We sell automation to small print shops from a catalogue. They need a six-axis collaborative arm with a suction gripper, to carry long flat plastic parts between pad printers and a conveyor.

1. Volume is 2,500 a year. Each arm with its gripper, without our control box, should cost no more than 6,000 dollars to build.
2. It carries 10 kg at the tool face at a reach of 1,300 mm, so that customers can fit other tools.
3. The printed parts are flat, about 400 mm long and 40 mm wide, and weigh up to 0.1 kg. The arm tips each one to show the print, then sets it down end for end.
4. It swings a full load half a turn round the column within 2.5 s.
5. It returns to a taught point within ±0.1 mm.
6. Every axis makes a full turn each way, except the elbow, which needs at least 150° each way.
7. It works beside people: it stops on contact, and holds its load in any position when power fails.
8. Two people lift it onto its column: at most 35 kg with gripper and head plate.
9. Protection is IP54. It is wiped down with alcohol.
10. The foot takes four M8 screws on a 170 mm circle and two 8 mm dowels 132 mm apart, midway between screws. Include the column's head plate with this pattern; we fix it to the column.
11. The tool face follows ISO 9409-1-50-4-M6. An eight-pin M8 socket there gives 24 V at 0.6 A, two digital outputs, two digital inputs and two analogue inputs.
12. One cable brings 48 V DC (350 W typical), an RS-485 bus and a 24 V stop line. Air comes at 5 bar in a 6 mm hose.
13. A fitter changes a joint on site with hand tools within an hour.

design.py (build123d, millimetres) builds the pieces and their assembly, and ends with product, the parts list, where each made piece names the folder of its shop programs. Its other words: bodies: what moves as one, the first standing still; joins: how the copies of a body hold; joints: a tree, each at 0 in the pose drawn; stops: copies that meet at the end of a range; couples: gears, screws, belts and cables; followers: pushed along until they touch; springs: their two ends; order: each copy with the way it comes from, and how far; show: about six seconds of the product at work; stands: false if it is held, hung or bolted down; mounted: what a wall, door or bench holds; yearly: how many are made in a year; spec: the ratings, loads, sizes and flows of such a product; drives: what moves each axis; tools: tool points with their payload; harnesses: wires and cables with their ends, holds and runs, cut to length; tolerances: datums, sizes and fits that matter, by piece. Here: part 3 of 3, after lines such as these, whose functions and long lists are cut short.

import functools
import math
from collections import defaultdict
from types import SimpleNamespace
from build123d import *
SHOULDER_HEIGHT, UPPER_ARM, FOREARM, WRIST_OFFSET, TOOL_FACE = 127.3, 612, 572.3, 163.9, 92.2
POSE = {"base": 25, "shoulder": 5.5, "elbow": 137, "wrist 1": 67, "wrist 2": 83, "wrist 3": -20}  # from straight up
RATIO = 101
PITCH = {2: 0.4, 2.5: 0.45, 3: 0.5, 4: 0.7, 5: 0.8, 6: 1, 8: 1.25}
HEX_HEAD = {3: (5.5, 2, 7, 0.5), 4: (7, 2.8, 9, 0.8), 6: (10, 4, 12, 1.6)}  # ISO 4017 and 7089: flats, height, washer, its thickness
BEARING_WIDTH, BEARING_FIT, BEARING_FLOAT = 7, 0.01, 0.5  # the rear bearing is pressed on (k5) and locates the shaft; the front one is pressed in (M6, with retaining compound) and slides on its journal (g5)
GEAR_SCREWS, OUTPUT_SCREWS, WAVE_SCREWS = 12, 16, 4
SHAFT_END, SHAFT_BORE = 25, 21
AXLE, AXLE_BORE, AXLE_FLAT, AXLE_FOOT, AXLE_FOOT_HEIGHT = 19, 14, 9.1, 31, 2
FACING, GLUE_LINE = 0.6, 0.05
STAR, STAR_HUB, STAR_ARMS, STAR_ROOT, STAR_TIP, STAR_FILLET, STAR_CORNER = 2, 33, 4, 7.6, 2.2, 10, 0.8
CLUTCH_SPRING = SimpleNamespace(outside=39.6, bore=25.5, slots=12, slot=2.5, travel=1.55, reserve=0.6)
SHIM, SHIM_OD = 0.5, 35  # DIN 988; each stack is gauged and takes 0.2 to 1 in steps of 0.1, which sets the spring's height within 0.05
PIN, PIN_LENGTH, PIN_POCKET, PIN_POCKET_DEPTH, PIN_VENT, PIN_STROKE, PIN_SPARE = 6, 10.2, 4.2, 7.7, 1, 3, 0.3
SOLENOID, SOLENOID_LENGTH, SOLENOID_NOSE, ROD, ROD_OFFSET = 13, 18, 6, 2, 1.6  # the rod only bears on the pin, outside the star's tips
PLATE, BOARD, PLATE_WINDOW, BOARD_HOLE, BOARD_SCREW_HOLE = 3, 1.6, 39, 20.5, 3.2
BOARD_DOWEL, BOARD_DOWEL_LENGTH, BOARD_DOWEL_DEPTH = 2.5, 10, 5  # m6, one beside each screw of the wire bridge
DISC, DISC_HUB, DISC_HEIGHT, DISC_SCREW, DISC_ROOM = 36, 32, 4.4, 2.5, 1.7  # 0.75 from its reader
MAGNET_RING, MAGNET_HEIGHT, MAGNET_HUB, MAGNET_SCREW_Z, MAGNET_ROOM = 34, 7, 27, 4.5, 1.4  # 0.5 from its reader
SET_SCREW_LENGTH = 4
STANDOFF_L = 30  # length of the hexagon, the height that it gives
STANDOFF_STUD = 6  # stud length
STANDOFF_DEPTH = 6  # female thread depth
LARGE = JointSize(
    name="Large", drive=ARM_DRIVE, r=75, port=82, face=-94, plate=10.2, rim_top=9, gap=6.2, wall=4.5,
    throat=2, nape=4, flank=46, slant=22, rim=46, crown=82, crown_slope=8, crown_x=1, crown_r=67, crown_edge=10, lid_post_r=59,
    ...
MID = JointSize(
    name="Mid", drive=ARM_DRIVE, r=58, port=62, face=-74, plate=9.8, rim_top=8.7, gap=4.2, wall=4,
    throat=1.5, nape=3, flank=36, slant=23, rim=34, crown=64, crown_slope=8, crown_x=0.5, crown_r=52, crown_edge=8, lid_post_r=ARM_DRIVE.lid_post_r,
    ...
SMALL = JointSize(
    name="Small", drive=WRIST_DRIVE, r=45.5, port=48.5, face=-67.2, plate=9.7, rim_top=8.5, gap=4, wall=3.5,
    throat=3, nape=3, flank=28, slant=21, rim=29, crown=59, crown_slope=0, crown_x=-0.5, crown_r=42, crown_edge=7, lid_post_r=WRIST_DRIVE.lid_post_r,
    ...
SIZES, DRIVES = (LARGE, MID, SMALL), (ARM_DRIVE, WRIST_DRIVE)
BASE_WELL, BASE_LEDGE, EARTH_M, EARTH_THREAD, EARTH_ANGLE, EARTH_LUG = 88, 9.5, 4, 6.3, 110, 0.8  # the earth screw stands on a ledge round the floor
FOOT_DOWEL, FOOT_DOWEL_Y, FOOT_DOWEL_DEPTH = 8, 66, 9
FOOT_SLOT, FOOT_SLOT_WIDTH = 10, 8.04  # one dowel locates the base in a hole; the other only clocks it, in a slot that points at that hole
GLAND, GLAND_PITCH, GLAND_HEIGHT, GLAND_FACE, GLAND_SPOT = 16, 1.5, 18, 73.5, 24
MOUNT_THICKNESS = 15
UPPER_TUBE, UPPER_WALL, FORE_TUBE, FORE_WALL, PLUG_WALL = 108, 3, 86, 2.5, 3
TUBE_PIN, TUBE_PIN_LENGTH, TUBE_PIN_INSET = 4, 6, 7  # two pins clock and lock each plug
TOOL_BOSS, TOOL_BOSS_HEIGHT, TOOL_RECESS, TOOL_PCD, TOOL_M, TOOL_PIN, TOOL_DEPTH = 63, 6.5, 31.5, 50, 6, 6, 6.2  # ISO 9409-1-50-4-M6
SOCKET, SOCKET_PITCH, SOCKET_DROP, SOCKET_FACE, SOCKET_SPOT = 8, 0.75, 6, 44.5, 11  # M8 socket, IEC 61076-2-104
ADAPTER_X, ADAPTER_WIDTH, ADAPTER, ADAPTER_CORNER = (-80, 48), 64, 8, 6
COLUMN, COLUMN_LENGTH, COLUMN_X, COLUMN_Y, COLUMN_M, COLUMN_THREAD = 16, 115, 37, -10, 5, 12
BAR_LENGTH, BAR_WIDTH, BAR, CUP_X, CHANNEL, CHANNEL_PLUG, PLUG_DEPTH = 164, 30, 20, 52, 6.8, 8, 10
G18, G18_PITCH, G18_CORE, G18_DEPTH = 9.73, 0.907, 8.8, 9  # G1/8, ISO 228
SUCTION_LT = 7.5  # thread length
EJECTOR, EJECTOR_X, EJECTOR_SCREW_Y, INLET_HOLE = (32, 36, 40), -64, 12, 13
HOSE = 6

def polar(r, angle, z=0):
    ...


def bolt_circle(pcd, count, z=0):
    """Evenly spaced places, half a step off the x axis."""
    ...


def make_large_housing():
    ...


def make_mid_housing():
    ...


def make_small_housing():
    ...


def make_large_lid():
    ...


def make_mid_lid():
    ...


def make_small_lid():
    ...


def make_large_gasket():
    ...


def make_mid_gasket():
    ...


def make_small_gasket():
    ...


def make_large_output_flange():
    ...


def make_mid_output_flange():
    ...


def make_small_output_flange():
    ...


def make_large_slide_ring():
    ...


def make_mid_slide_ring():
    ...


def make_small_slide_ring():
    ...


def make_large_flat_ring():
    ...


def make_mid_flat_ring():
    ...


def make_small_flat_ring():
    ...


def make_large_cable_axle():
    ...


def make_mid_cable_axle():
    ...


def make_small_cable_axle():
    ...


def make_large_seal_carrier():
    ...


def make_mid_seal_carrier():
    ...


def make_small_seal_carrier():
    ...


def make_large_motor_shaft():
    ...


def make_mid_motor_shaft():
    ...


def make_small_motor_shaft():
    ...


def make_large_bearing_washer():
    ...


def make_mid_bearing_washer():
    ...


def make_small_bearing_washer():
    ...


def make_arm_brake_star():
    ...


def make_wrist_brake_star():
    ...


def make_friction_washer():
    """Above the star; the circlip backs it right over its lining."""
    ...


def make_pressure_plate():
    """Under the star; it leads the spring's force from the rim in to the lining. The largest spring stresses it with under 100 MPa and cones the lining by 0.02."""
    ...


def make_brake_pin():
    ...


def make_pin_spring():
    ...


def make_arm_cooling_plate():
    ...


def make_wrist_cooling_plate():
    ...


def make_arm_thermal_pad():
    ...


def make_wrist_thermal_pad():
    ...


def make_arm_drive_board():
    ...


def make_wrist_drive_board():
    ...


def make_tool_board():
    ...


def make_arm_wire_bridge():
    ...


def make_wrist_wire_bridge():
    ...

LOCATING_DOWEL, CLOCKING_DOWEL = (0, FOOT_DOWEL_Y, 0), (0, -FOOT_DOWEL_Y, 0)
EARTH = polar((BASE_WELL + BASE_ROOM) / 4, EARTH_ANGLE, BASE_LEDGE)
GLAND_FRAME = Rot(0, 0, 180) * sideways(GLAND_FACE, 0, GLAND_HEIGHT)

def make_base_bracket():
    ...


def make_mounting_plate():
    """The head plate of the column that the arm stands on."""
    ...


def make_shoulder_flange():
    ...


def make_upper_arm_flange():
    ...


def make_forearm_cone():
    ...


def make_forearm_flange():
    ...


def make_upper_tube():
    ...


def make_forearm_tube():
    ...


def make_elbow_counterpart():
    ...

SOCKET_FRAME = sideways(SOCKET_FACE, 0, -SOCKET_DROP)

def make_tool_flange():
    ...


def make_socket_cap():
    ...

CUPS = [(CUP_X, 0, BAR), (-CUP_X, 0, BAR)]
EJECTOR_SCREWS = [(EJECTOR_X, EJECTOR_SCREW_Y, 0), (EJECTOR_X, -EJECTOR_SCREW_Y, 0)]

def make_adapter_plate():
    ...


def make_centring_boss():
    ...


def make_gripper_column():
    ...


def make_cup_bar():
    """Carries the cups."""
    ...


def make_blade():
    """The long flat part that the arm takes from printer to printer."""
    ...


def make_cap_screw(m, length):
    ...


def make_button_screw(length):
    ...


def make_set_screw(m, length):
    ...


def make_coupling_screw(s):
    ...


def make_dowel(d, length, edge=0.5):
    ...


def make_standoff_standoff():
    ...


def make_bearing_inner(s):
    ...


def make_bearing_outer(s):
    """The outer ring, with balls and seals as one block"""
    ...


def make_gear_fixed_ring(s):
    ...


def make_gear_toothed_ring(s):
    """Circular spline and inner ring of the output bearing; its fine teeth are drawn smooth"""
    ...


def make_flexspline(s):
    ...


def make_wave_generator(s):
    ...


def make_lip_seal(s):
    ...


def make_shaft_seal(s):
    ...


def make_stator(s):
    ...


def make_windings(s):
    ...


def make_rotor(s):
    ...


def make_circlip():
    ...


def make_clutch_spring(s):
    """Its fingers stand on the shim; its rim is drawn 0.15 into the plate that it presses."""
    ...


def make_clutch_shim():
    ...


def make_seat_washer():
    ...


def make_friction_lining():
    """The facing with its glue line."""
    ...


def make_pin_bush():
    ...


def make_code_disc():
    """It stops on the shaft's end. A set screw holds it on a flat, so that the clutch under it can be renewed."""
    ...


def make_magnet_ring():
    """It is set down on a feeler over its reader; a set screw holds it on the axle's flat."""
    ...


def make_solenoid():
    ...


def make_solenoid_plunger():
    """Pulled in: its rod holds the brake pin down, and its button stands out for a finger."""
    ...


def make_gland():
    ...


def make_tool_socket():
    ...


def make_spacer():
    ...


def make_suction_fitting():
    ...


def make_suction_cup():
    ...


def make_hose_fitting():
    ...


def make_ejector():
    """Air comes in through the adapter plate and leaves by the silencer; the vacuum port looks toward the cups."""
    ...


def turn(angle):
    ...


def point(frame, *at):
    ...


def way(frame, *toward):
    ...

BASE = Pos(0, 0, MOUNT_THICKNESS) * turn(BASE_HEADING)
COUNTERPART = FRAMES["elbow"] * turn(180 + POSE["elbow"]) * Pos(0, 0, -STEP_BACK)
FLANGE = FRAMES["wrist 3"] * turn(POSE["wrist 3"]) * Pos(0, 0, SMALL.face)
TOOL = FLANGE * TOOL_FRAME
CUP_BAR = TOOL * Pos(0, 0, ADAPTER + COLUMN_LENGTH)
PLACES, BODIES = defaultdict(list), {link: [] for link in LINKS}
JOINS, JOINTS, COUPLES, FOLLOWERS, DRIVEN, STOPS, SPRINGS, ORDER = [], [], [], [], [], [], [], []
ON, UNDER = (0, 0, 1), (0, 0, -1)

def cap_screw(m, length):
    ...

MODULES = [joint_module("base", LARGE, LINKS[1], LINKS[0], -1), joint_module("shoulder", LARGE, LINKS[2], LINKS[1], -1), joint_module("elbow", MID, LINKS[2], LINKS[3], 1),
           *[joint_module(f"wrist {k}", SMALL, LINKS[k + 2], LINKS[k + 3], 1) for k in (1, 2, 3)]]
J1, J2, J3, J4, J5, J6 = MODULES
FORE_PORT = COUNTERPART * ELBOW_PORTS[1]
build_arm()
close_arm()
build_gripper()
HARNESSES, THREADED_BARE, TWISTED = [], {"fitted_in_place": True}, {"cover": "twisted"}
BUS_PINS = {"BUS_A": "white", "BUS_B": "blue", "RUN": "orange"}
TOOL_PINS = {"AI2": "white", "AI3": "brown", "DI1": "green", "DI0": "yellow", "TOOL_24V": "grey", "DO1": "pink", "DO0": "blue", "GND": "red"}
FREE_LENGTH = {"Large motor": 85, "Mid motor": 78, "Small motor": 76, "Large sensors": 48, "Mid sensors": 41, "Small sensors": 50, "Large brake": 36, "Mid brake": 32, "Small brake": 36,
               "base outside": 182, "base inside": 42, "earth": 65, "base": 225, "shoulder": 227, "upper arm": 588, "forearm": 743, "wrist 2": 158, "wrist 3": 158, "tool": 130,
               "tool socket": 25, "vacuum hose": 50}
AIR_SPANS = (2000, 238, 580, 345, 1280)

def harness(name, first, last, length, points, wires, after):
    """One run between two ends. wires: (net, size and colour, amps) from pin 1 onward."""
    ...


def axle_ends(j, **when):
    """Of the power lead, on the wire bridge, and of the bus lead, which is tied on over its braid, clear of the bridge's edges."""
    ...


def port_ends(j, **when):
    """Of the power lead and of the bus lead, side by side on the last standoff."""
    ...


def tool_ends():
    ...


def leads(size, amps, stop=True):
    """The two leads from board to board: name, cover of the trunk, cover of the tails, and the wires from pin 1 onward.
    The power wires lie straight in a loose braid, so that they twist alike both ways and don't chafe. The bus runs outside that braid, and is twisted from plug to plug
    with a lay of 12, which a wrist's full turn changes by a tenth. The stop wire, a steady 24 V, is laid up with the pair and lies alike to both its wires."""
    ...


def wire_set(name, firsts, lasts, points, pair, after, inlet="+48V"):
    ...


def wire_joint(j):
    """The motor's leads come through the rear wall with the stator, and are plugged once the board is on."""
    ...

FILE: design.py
def wire_arm():
    for j in MODULES:
        wire_joint(j)

    # Each set is laid while the arm ends at its joint. What comes next is threaded over it, and the far end is then tied and plugged under the open lid.
    fitted = {j.name: f"@{j.name} with screws" for j in MODULES} | {"shoulder": J2.module[0]}
    forearm = [point(COUNTERPART, *p) for p in ((10, 0, 10), (MID.port, 0, 0), (FOREARM - 90, 0, 0))]
    wire_set("shoulder", port_ends(J1), axle_ends(J2, after=fitted["shoulder"]), [], leads("AWG16", 7.5), fitted["base"])
    wire_set("upper arm", port_ends(J2), port_ends(J3, after=fitted["elbow"]), [], leads("AWG16", 7.5), fitted["shoulder"])
    wire_set("forearm", axle_ends(J3), port_ends(J4, after=fitted["wrist 1"]), forearm, leads("AWG16", 5), fitted["elbow"], "+48V>FEED")
    for before, j in ((J4, J5), (J5, J6)):
        wire_set(j.name, axle_ends(before), port_ends(j, after=fitted[j.name]), [], leads("AWG20", 3.5), fitted[before.name], "+48V>FEED")
    wire_set("tool", axle_ends(J6, after="@tool end"), tool_ends(), [], leads("AWG22", 0.5, stop=False), "Tool board-1")
    socket = FLANGE * SOCKET_FRAME
    harness("tool socket", {"on": "Tool socket-1", "by": "lead", "at": point(socket, 0, 0, -7), "out": way(socket, *UNDER), "row": way(socket, 0, 1, 0), "pitch": 0.8},
            {"board": "Tool board-1", "ref": "J7", **THREADED_BARE}, "tool socket", [], [(net, f"AWG28 PTFE {colour}", 0.6) for net, colour in TOOL_PINS.items()], "Tool board-1")

    gland = BASE * GLAND_FRAME
    ends = {"box": {"by": "open", "at": point(gland, 6 - GLAND_HEIGHT - MOUNT_THICKNESS, 0, 190), "out": way(gland, *UNDER)},
            "strip": {"by": "strip", "at": point(gland, 0, 0, -30), "along": way(gland, *UNDER)},
            "earth": {"on": "Earth screw-1", "by": f"ring M{EARTH_M}", "at": point(BASE, *EARTH), "out": way(BASE, *polar(-1, EARTH_ANGLE)), "row": way(BASE, *ON), **THREADED_BARE}}
    holds = {"gland": {"by": "Cable gland-1", "at": point(gland, 0, 0, 12), "along": way(gland, *ON)}}
    runs = [["box", FREE_LENGTH["base outside"], "gland", FREE_LENGTH["base inside"], "strip"], ["strip", FREE_LENGTH["earth"], "earth"]]
    cores = [("PE", "earth.1", "AWG16 PTFE flex green-yellow", 0)]
    for (kind, trunk, tail, wires), top in zip(leads("AWG16", 7.5), axle_ends(J1, after=fitted["base"])):
        ends[kind], holds[f"{kind} tie"] = top.plug | THREADED_BARE, top.hold
        runs += [{"via": ["strip", FREE_LENGTH["base"], point(BASE, 5, -14, GLAND_HEIGHT), *top.onward, f"{kind} tie"], **trunk}, {"via": [f"{kind} tie", *top.tail, kind], **tail}]
        cores += [(net, f"{kind}.{pin}", wire, amps) for pin, (net, wire, amps) in enumerate(wires, 1)]
    HARNESSES.append({
        "name": "base cable", "after": "Earth screw-1", "ends": ends, "holds": holds, "runs": runs,
        "cables": [{"kind": "3x1.3 + 1x0.14 + 1x2x0.14 screened twisted pair hybrid cable", "d": 9, "from": "box", "to": "strip",
                    "cores": [[net, str(k), str(k), wire.split()[-1] + " 0.14 mm2" * (net in BUS_PINS), amps] for k, (net, _, wire, amps) in enumerate(cores, 1)]}],
        "wires": [[net, f"strip.{k}", pin, wire, amps] for k, (net, pin, wire, amps) in enumerate(cores, 1)]})

def lay_hoses():
    ejector = TOOL * Pos(EJECTOR_X, 0, ADAPTER)
    fitting = lambda on, frame, z, out: {"on": on, "by": "fitting", "at": point(frame, 0, 0, z), "out": way(frame, *out)}
    hose = [{"kind": "PU hose 6x4 turquoise", "d": HOSE, "from": "a", "to": "b"}]
    # The vacuum hose is straight and short: it is pushed into both fittings before the cup bar is screwed down.
    HARNESSES.append({"name": "vacuum hose", "after": "@cup bar", "cables": hose, "runs": [["a", FREE_LENGTH["vacuum hose"], "b"]],
                      "ends": {"a": fitting("Vacuum ejector-1", ejector, EJECTOR[2] + 6, ON), "b": fitting("Hose fitting-1", CUP_BAR * Pos(EJECTOR_X, 0, 0), -19, UNDER)}})

    # The air line comes from the cell's valve, which the control box switches: air on grips, air off lets go.
    wound = lambda frame, *turns: [point(frame, *polar(*t)) for t in turns]
    tape = lambda on, frame, r, angle, z, lean: {"by": "tape", "on": on, "at": point(frame, *polar(r, angle, z)), "along": way(frame, *polar(lean, angle + 90, 1))}
    upper, fore = (UPPER_TUBE + HOSE) / 2, (FORE_TUBE + HOSE) / 2
    slack = BASE * Pos(-185, 95, 30) * turn(200)  # two loose turns behind the base, for the travel of base and shoulder
    holds = {"upper 1": tape("Upper tube-1", J2.port, upper, -22, 130, -0.25), "upper 2": tape("Upper tube-1", J2.port, upper, -66, 360, -0.3),
             "fore 1": tape("Forearm tube-1", FORE_PORT, fore, 209, 125, 0.9), "fore 2": tape("Forearm tube-1", FORE_PORT, fore, 119, 385, 0.9)}
    spans = [wound(slack, *[(75, 60 * k, 1.1 * k) for k in range(1, 14)]) + wound(J1.frame, (105, 180, -70), (86, 232, -35), (82, 272, 28), (84, 310, 74), (95, 5, 92))
             + wound(J2.port, (112, 135, -5), (135, 88, -25), (82, 45, 22), (upper + 3, 5, 66)),
             wound(J2.port, (upper + 1, -42, 250)),
             wound(J2.port, (upper + 4, -115, 430), (85, -190, 452)) + wound(COUNTERPART, (66, 160, 15)) + wound(FORE_PORT, (68, 300, -60), (74, 330, 8), (68, 45, 22), (56, 119, 55)),
             wound(FORE_PORT, *[(fore + 1, 254 + 45 * k, 165 + 45 * k) for k in range(5)]),
             wound(FORE_PORT, (fore + 8, 175, 435)) + wound(J4.frame, (56, 300, -60), (60, 240, -66), (100, 170, -70))
             + wound(J5.frame, (105, 265, -35), (95, 215, -38), (80, 180, -85), (68, 185, -165)) + [point(ejector, 0, 0, -40)]]
    HARNESSES.append({
        "name": "air hose", "cables": hose, "holds": holds,
        "ends": {"a": {"by": "open", "at": point(slack, 75, 0, 0), "out": way(slack, 0, 1, 0)}, "b": fitting("Vacuum ejector-1", ejector, -ADAPTER - 4, UNDER)},
        "runs": [["a", *[item for length, span, hold in zip(AIR_SPANS, spans, [*holds, "b"]) for item in (length, *span, hold)]]]})


wire_arm()
lay_hoses()


def copies(piece, shape):
    return [place * shape for place in PLACES[piece]]


def cap_screws(m, length):
    return copies(cap_screw(m, length), make_cap_screw(m, length))


if __name__ == "__main__":
    assembly = Compound(children=[
        *copies("Large housing", make_large_housing()),  # Large housing
        *copies("Mid housing", make_mid_housing()),  # Mid housing
        *copies("Elbow counterpart", make_elbow_counterpart()),  # Elbow counterpart
        *copies("Small housing", make_small_housing()),  # Small housing
        *copies("Large lid", make_large_lid()),  # Large lid
        *copies("Mid lid", make_mid_lid()),  # Mid lid
        *copies("Small lid", make_small_lid()),  # Small lid
        *copies("Large flat ring", make_large_flat_ring()),  # Large flat ring
        *copies("Mid flat ring", make_mid_flat_ring()),  # Mid flat ring
        *copies("Small flat ring", make_small_flat_ring()),  # Small flat ring
        *copies("Large gasket", make_large_gasket()),  # Large gasket
        *copies("Mid gasket", make_mid_gasket()),  # Mid gasket
        *copies("Small gasket", make_small_gasket()),  # Small gasket
        *copies("Friction washer", make_friction_washer()),  # Friction washer
        *copies("Pressure plate", make_pressure_plate()),  # Pressure plate
        *copies("Large slide ring", make_large_slide_ring()),  # Large slide ring
        *copies("Mid slide ring", make_mid_slide_ring()),  # Mid slide ring
        *copies("Small slide ring", make_small_slide_ring()),  # Small slide ring
        *copies("Large output flange", make_large_output_flange()),  # Large output flange
        *copies("Mid output flange", make_mid_output_flange()),  # Mid output flange
        *copies("Small output flange", make_small_output_flange()),  # Small output flange
        *copies("Large cable axle", make_large_cable_axle()),  # Large cable axle
        *copies("Mid cable axle", make_mid_cable_axle()),  # Mid cable axle
        *copies("Small cable axle", make_small_cable_axle()),  # Small cable axle
        *copies("Large seal carrier", make_large_seal_carrier()),  # Large seal carrier
        *copies("Mid seal carrier", make_mid_seal_carrier()),  # Mid seal carrier
        *copies("Small seal carrier", make_small_seal_carrier()),  # Small seal carrier
        *copies("Base bracket", make_base_bracket()),  # Base bracket
        *copies("Shoulder flange", make_shoulder_flange()),  # Shoulder flange
        *copies("Upper tube", make_upper_tube()),  # Upper tube
        *copies("Upper arm flange", make_upper_arm_flange()),  # Upper arm flange
        *copies("Forearm cone", make_forearm_cone()),  # Forearm cone
        *copies("Forearm tube", make_forearm_tube()),  # Forearm tube
        *copies("Forearm flange", make_forearm_flange()),  # Forearm flange
        *copies("Tool flange", make_tool_flange()),  # Tool flange
        *copies("Socket cap", make_socket_cap()),  # Socket cap
        *copies("Adapter plate", make_adapter_plate()),  # Adapter plate
        *copies("Centring boss", make_centring_boss()),  # Centring boss
        *copies("Gripper column", make_gripper_column()),  # Gripper column
        *copies("Cup bar", make_cup_bar()),  # Cup bar
        *copies("Mounting plate", make_mounting_plate()),  # Mounting plate
        *copies("Large motor shaft", make_large_motor_shaft()),  # Large motor shaft
        *copies("Mid motor shaft", make_mid_motor_shaft()),  # Mid motor shaft
        *copies("Small motor shaft", make_small_motor_shaft()),  # Small motor shaft
        *copies("Large bearing washer", make_large_bearing_washer()),  # Large bearing washer
        *copies("Mid bearing washer", make_mid_bearing_washer()),  # Mid bearing washer
        *copies("Small bearing washer", make_small_bearing_washer()),  # Small bearing washer
        *copies("Arm brake star", make_arm_brake_star()),  # Arm brake star
        *copies("Wrist brake star", make_wrist_brake_star()),  # Wrist brake star
        *copies("Brake pin", make_brake_pin()),  # Brake pin
        *copies("Pin spring", make_pin_spring()),  # Pin spring
        *copies("Arm cooling plate", make_arm_cooling_plate()),  # Arm cooling plate
        *copies("Wrist cooling plate", make_wrist_cooling_plate()),  # Wrist cooling plate
        *copies("Arm thermal pad", make_arm_thermal_pad()),  # Arm thermal pad
        *copies("Wrist thermal pad", make_wrist_thermal_pad()),  # Wrist thermal pad
        *copies("Arm wire bridge", make_arm_wire_bridge()),  # Arm wire bridge
        *copies("Wrist wire bridge", make_wrist_wire_bridge()),  # Wrist wire bridge
        *copies("Arm drive board", make_arm_drive_board()),  # Arm drive board
        *copies("Wrist drive board", make_wrist_drive_board()),  # Wrist drive board
        *copies("Tool board", make_tool_board()),  # Tool board
        *copies("Large gear fixed ring", make_gear_fixed_ring(LARGE)),  # Large gear fixed ring
        *copies("Large gear toothed ring", make_gear_toothed_ring(LARGE)),  # Large gear toothed ring
        *copies("Large flexspline", make_flexspline(LARGE)),  # Large flexspline
        *copies("Large wave generator", make_wave_generator(LARGE)),  # Large wave generator
        *copies("Large stator", make_stator(LARGE)),  # Large stator
        *copies("Large windings", make_windings(LARGE)),  # Large windings
        *copies("Large rotor", make_rotor(LARGE)),  # Large rotor
        *copies("Large bearing outer ring", make_bearing_outer(LARGE)),  # Large bearing outer ring
        *copies("Large bearing inner ring", make_bearing_inner(LARGE)),  # Large bearing inner ring
        *copies("Large lip seal", make_lip_seal(LARGE)),  # Large lip seal
        *copies("Large shaft seal", make_shaft_seal(LARGE)),  # Large shaft seal
        *copies("Large coupling screw", make_coupling_screw(LARGE)),  # Large coupling screw
        *copies("Mid gear fixed ring", make_gear_fixed_ring(MID)),  # Mid gear fixed ring
        *copies("Mid gear toothed ring", make_gear_toothed_ring(MID)),  # Mid gear toothed ring
        *copies("Mid flexspline", make_flexspline(MID)),  # Mid flexspline
        *copies("Mid wave generator", make_wave_generator(MID)),  # Mid wave generator
        *copies("Mid stator", make_stator(MID)),  # Mid stator
        *copies("Mid windings", make_windings(MID)),  # Mid windings
        *copies("Mid rotor", make_rotor(MID)),  # Mid rotor
        *copies("Mid bearing outer ring", make_bearing_outer(MID)),  # Mid bearing outer ring
        *copies("Mid bearing inner ring", make_bearing_inner(MID)),  # Mid bearing inner ring
        *copies("Mid lip seal", make_lip_seal(MID)),  # Mid lip seal
        *copies("Mid shaft seal", make_shaft_seal(MID)),  # Mid shaft seal
        *copies("Mid coupling screw", make_coupling_screw(MID)),  # Mid coupling screw
        *copies("Small gear fixed ring", make_gear_fixed_ring(SMALL)),  # Small gear fixed ring
        *copies("Small gear toothed ring", make_gear_toothed_ring(SMALL)),  # Small gear toothed ring
        *copies("Small flexspline", make_flexspline(SMALL)),  # Small flexspline
        *copies("Small wave generator", make_wave_generator(SMALL)),  # Small wave generator
        *copies("Small stator", make_stator(SMALL)),  # Small stator
        *copies("Small windings", make_windings(SMALL)),  # Small windings
        *copies("Small rotor", make_rotor(SMALL)),  # Small rotor
        *copies("Small bearing outer ring", make_bearing_outer(SMALL)),  # Small bearing outer ring
        *copies("Small bearing inner ring", make_bearing_inner(SMALL)),  # Small bearing inner ring
        *copies("Small lip seal", make_lip_seal(SMALL)),  # Small lip seal
        *copies("Small shaft seal", make_shaft_seal(SMALL)),  # Small shaft seal
        *copies("Small coupling screw", make_coupling_screw(SMALL)),  # Small coupling screw
        *copies("Large clutch spring", make_clutch_spring(LARGE)),  # Large clutch spring
        *copies("Mid clutch spring", make_clutch_spring(MID)),  # Mid clutch spring
        *copies("Small clutch spring", make_clutch_spring(SMALL)),  # Small clutch spring
        *copies("Clutch shim", make_clutch_shim()),  # Clutch shim
        *copies("Seat washer", make_seat_washer()),  # Seat washer
        *copies("Board dowel", make_dowel(BOARD_DOWEL, BOARD_DOWEL_LENGTH, 0.25)),  # Board dowel
        *copies("Circlip", make_circlip()),  # Circlip
        *copies("Code disc", make_code_disc()),  # Code disc
        *copies("Magnet ring", make_magnet_ring()),  # Magnet ring
        *copies("Magnet set screw", make_set_screw(3, SET_SCREW_LENGTH)),  # Magnet set screw
        *copies("Disc set screw", make_set_screw(DISC_SCREW, SET_SCREW_LENGTH)),  # Disc set screw
        *copies("Friction lining", make_friction_lining()),  # Friction lining
        *copies("Pin bush", make_pin_bush()),  # Pin bush
        *copies("Tube pin", make_dowel(TUBE_PIN, TUBE_PIN_LENGTH)),  # Tube pin
        *copies("Earth screw", make_cap_screw(EARTH_M, 6)),  # Earth screw
        *copies("Brake solenoid", make_solenoid()),  # Brake solenoid
        *copies("Solenoid plunger", make_solenoid_plunger()),  # Solenoid plunger
        *copies("Lid standoff", make_standoff_standoff()),  # Lid standoff
        *copies("Alignment screw", make_button_screw(6)),  # Alignment screw
        *copies("Base dowel", make_dowel(FOOT_DOWEL, 20)),  # Base dowel
        *copies("Tool dowel", make_dowel(TOOL_PIN, 12)),  # Tool dowel
        *copies("Channel plug", make_set_screw(CHANNEL_PLUG, 8)),  # Channel plug
        *copies("Board spacer", make_spacer()),  # Board spacer
        *copies("Cable gland", make_gland()),  # Cable gland
        *copies("Tool socket", make_tool_socket()),  # Tool socket
        *copies("Vacuum ejector", make_ejector()),  # Vacuum ejector
        *copies("Hose fitting", make_hose_fitting()),  # Hose fitting
        *copies("Cup fitting", make_suction_fitting()),  # Cup fitting
        *copies("Suction cup", make_suction_cup()),  # Suction cup
        *copies("Blade", make_blade()),  # Blade
        *cap_screws(3, 8),  # Cap screw M3x8
        *cap_screws(3, 10),  # Cap screw M3x10
        *cap_screws(3, 12),  # Cap screw M3x12
        *cap_screws(3, 14),  # Cap screw M3x14
        *cap_screws(3, 25),  # Cap screw M3x25
        *cap_screws(4, 14),  # Cap screw M4x14
        *cap_screws(4, 16),  # Cap screw M4x16
        *cap_screws(4, 30),  # Cap screw M4x30
        *cap_screws(5, 16),  # Cap screw M5x16
        *cap_screws(5, 20),  # Cap screw M5x20
        *cap_screws(5, 30),  # Cap screw M5x30
        *cap_screws(5, 40),  # Cap screw M5x40
        *cap_screws(6, 16),  # Cap screw M6x16
        *cap_screws(6, 25),  # Cap screw M6x25
        *cap_screws(8, 25),  # Cap screw M8x25
    ])

# ================================================================ product
GREY, BLUE, BRIGHT = "#6b6c6e paint", "#8ab4d4 plastic", "aluminium"
WROUGHT = "aluminium 6061-T6"


def made(material, finish, *names, **more):
    return {name: {"folder": name.lower().replace(" ", "_"), "material": material, "finish": finish, **more} for name in names}


def each(sizes, *pieces):
    return [f"{s.name} {piece}" for piece in pieces for s in sizes]


def bought(name, material, finish, grams, *threads, **more):
    return {"bought": name, "material": material, "finish": finish, "grams": grams, **({"threads": list(threads)} if threads else {}), **more}


def thread(male, d, start, length, pitch=None):
    return {"male": male, "d": d, "pitch": pitch or PITCH[d], "from": list(Vector(start)), "to": list(Vector(start) + Vector(0, 0, length))}


def joint_units(s):
    """The bought parts of one joint size."""
    gear = "strain wave reducer, high-torque hat type with crossed roller bearing, size {}, 100 to 1, {} across, {} N m on average, {} peak, {} momentary".format(s.gear, s.gear_od, *s.gear_limits)
    motor = f"frameless torque motor {s.stator} x {s.stack_length}, bore {s.rotor_bore}, {s.motor_torque} N m, Hall sensors and thermistor, wound for {round(s.speed * RATIO / 6)} rpm at 48 V"
    bearing = f"thin section bearing {s.bearing} x {s.bearing_od} x {BEARING_WIDTH}, radial, sealed, clearance C3"
    c, m, washer = CLUTCH_SPRING, s.coupling_m, HEX_HEAD[s.coupling_m][3]
    spring = f"slotted disc spring {c.outside} x {c.bore} x {s.spring_sheet}, {s.spring_sheet + c.travel:g} high, {s.spring_force} N at {s.spring_sheet + c.reserve:g}"
    parts = {
        "gear fixed ring": bought(gear, "bearing steel", "grey steel", s.gear_grams[0]),
        "gear toothed ring": bought(gear, "alloy steel", "bright steel", s.gear_grams[1], *[thread(False, s.gear_m, p, 2.4 * s.gear_m) for p in bolt_circle(s.ring_pcd, OUTPUT_SCREWS, s.gear_face)]),
        "flexspline": bought(gear, "alloy steel", "bright steel", s.gear_grams[2]),
        "wave generator": bought(gear, "bearing steel", "bright steel", s.gear_grams[3]),
        "stator": bought(motor, "laminated silicon steel", "steel", s.motor_grams[0]),
        "windings": bought(motor, "copper, potted", "copper", s.motor_grams[1]),
        "rotor": bought(motor, "steel ring with neodymium magnets", "nickel", s.motor_grams[2]),
        "bearing outer ring": bought(bearing, "bearing steel", "ground steel", s.bearing_grams[0]),
        "bearing inner ring": bought(bearing, "bearing steel", "ground steel", s.bearing_grams[1]),
        "clutch spring": bought(spring, "spring steel", "blackened spring steel", s.spring_grams, flexible=True),
        "lip seal": bought(f"rotary shaft seal {s.ring_od} x {s.gear_od} x {s.seal}, nbr", "rubber NBR", "black rubber", s.seal_grams),
        "shaft seal": bought(f"rotary shaft seal {s.land} x {s.land_seal} x {s.land_seal_width}, for grease, without spring, fkm", "rubber FKM", "brown rubber", s.land_seal_grams),
        "coupling screw": bought(f"hexagon screw with captive washer ISO 10644 M{m}x{s.coupling_length}, 10.9", "steel", "zinc steel", s.screw_grams, thread(True, m, (0, 0, 0), washer - s.coupling_length))}
    return {f"{s.name} {part}": entry for part, entry in parts.items()}


SOLENOID_NAME = "tubular push solenoid 9 V 1.5 W, 13 x 18, stroke 3, conical pole; 3 N at full stroke on a 40 ms pulse of 48 V, holds 6 N"
CUP_NAME = "bellows suction cup 30 mm, 1.5 folds, silicone, G1/8 male, 24 N"
PIECES = {
    **made("aluminium A356", GREY, "Large housing", "Mid housing", "Elbow counterpart"),  # sized for the alloy as cast, without a T6 treatment
    **made("aluminium A380", GREY, "Small housing"),
    **made("PP", BLUE, *each(SIZES, "lid")),
    **made("rubber NBR", "black rubber", *each(SIZES, "flat ring")),
    **made("foam", "black rubber", *each(SIZES, "gasket")),
    **made("galvanised steel DX51D", "zinc steel", "Friction washer", "Pressure plate", *each(SIZES, "bearing washer"), *each(DRIVES, "wire bridge")),
    **made("PTFE", "grey plastic", *each(SIZES, "slide ring"), flexible=True),
    **made(WROUGHT, BRIGHT, *each(SIZES, "output flange", "cable axle", "seal carrier"), "Base bracket", "Shoulder flange", "Upper tube", "Upper arm flange", "Forearm cone", "Forearm tube",
           "Forearm flange", "Tool flange", "Socket cap", "Adapter plate", "Centring boss", "Gripper column", "Cup bar"),
    **made(WROUGHT, GREY, "Mounting plate"),
    **made("steel C45", "bright steel", *each(SIZES, "motor shaft")),
    **made("alloy steel 42CrMo4", "bright steel", "Brake pin", *each(DRIVES, "brake star")),
    **made("spring steel", "steel", "Pin spring"),
    **made("aluminium 5052-H32", BRIGHT, *each(DRIVES, "cooling plate")),
    **made("silicone", "pink rubber", *each(DRIVES, "thermal pad")),
    **made("FR4", "green", *each(DRIVES, "drive board"), "Tool board"),
    **{name: entry for s in SIZES for name, entry in joint_units(s).items()},
    # Every screw but the lids' goes in with threadlocker, as do the standoffs and solenoids
    **{name: {"bought": name.replace("Cap screw", "ISO4762"), "finish": "zinc steel"} for name in PLACES if name.startswith("Cap screw")},
    "Clutch shim": bought(f"shim ring {SHAFT_END} x {SHIM_OD} x {SHIM}, steel, DIN 988; chosen at assembly from 0.2 to 1", "steel strip, cold rolled", "steel", 1.85),
    "Seat washer": {"bought": "ISO7089 M3", "finish": "zinc steel"},
    "Board dowel": {"bought": f"ISO2338 {BOARD_DOWEL}x{BOARD_DOWEL_LENGTH}"},  # m6 in a reamed hole, drawn at the nominal size
    "Friction lining": bought(f"dry clutch facing {STAR_HUB} x {SHAFT_END + 0.2} x {FACING} on {GLUE_LINE} of bonding film, friction 0.35 on steel", "resin-bonded aramid", "dark brown plastic", 0.4),
    "Pin bush": bought("press-fit drill bush DIN 179 A 6 x 10, hardened and ground", "hardened steel", "ground steel", 3.9),
    "Circlip": bought("shaft circlip DIN 471 25 x 1.2, groove 23.9 x 1.3", "spring steel", "blackened spring steel", 1.8),
    "Code disc": bought("reflective encoder disc 36 mm on a set screw hub, bore 25, 1200 lines and index", "aluminium", "chrome", 5,
                        thread(False, DISC_SCREW, (DISC_HUB / 2, 0, -DISC_HEIGHT / 2), 0) | {"to": [SHAFT_END / 2, 0, -DISC_HEIGHT / 2]}),
    "Magnet ring": bought("axial nonius encoder ring 34 mm, tracks of 32 and 31 pole pairs, on a set screw hub, bore 19", "aluminium with bonded ferrite", "black", 9,
                          thread(False, 3, (MAGNET_HUB / 2, 0, MAGNET_SCREW_Z), 0) | {"to": [AXLE / 2, 0, MAGNET_SCREW_Z]}),
    "Magnet set screw": {"bought": "ISO4026 M3x4"},
    "Disc set screw": {"bought": "ISO4026 M2.5x4"},
    "Brake solenoid": bought(SOLENOID_NAME, "steel and copper", "zinc steel", 13, thread(True, SOLENOID_NOSE, (0, 0, 0), -PLATE)),
    "Solenoid plunger": bought(SOLENOID_NAME, "steel", "bright steel", 3),
    "Lid standoff": bought("male-female hexagon standoff M3 x 30 + 6, 5.5 across flats, brass", "brass", "brass", 6.68,
                           thread(True, 3, (0, 0, -0.75), 0.75 - STANDOFF_STUD), thread(False, 3, (0, 0, STANDOFF_L), -STANDOFF_DEPTH)),
    "Alignment screw": {"bought": "ISO7380 M3x6", "finish": "zinc steel"},
    "Earth screw": {"bought": "ISO4762 M4x6", "finish": "zinc steel"},
    "Tube pin": {"bought": "ISO2338 4x6"},
    "Base dowel": {"bought": "ISO2338 8x20"},
    "Tool dowel": {"bought": "ISO2338 6x12"},
    "Channel plug": {"bought": "ISO4026 M8x8"},  # set in with thread sealant
    "Board spacer": bought("nylon spacer for M3, 3.2 x 7 x 3", "PA6", "white plastic", 0.1),
    "Cable gland": bought("brass EMC cable gland M16 x 1.5 with screen contact, cable 5 to 9 mm, IP68", "brass", "nickel", 26, thread(True, GLAND, (0, 0, 0), -6, GLAND_PITCH)),
    "Tool socket": bought("circular connector M8 A, 8 pins, panel, front mount with leads, 30 V, 1.5 A", "brass", "nickel", 5,
                          thread(True, SOCKET, (0, 0, 0), -7, SOCKET_PITCH), thread(True, SOCKET, (0, 0, 2.5), 4.5, 1)),
    "Vacuum ejector": bought("vacuum ejector with silencer, 6 mm push-in ports, 5 bar", "acetal", "#1d4fb8 plastic", 70, *[thread(False, COLUMN_M, (0, y, 0), 11) for _, y, _ in EJECTOR_SCREWS]),
    "Hose fitting": bought("push-in pneumatic fitting G1/8, 6 mm tube, straight, 10 bar", "brass", "nickel", 14, thread(True, G18, (0, 0, 0), -6, G18_PITCH)),
    "Cup fitting": bought(CUP_NAME, "brass", "nickel", 12.5, thread(True, G18, (0, 0, 0), SUCTION_LT, G18_PITCH)),
    "Suction cup": bought(CUP_NAME, "silicone rubber", "translucent white", 3.55, flexible=True),
    "Blade": bought("moulded blade, as it comes to be printed", "PP", "white plastic", 52, prop=True),
}


def carry(base, shoulder, elbow, twist, seconds, tilt=0):
    """A move that ends with the cups looking straight down, or tilted aside."""
    angles = (base, shoulder, elbow, shoulder + elbow - 90, 90 + tilt, twist)
    return {"move": {name: angle - POSE[name] for name, angle in zip(POSE, angles)}, "seconds": seconds}


product = {
    "name": "Six-axis collaborative arm, 10 kg, with suction gripper",
    "yearly": 2500,
    "pieces": PIECES, "bodies": BODIES, "joins": JOINS, "joints": JOINTS, "couples": COUPLES, "followers": FOLLOWERS, "drives": DRIVEN, "stops": STOPS, "springs": SPRINGS, "order": ORDER,
    "harnesses": HARNESSES,
    "tolerances": {"Base bracket": {"features": [{"at": point(Pos(CLOCKING_DOWEL), 0, FOOT_SLOT / 2, FOOT_DOWEL_DEPTH / 2), "size": "JS9"}]}},  # the width of the dowel's slot
    # At full reach with 10 kg and the gripper, shoulder and elbow hold the arm within their rated torque.
    "tools": [{"on": "Tool flange-1", "at": point(TOOL, 0, 0, 0), "payload_kg": 10}],
    "stands": False, "mounted": ["Mounting plate-1"],  # it is part of the column, which is left out with its fixing
    "show": [carry(5, 12, 92, 0, 1), carry(5, 20, 100, 0, 0.5),  # into the printer's nest
             carry(5, 12, 92, 0, 0.5), carry(60, 8, 100, 90, 0.8, -50), carry(145, 26, 80, 180, 1), carry(145, 35, 85, 180, 0.5),  # out, tipped to show the print, and end for end onto the belt
             carry(145, 15, 95, 160, 0.5), {"move": dict.fromkeys(POSE, 0), "seconds": 1.6},
             {"move": {name + " plunger": PIN_STROKE for name in POSE}, "seconds": 0.2}],
    "spec": {"grams": 30600,
             "volts": 48, "watts": 350, "ip": 54, "mates": [["Tool flange-1", "PCD 50"], ["Base bracket-1", "PCD 170"]],
             "flows": [{"of": "air", "bar": 1, "in": point(CUP_BAR, x, 0, BAR + 3), "out": point(CUP_BAR, EJECTOR_X, 0, -1), "bore": 3} for x, _, _ in CUPS]},
}
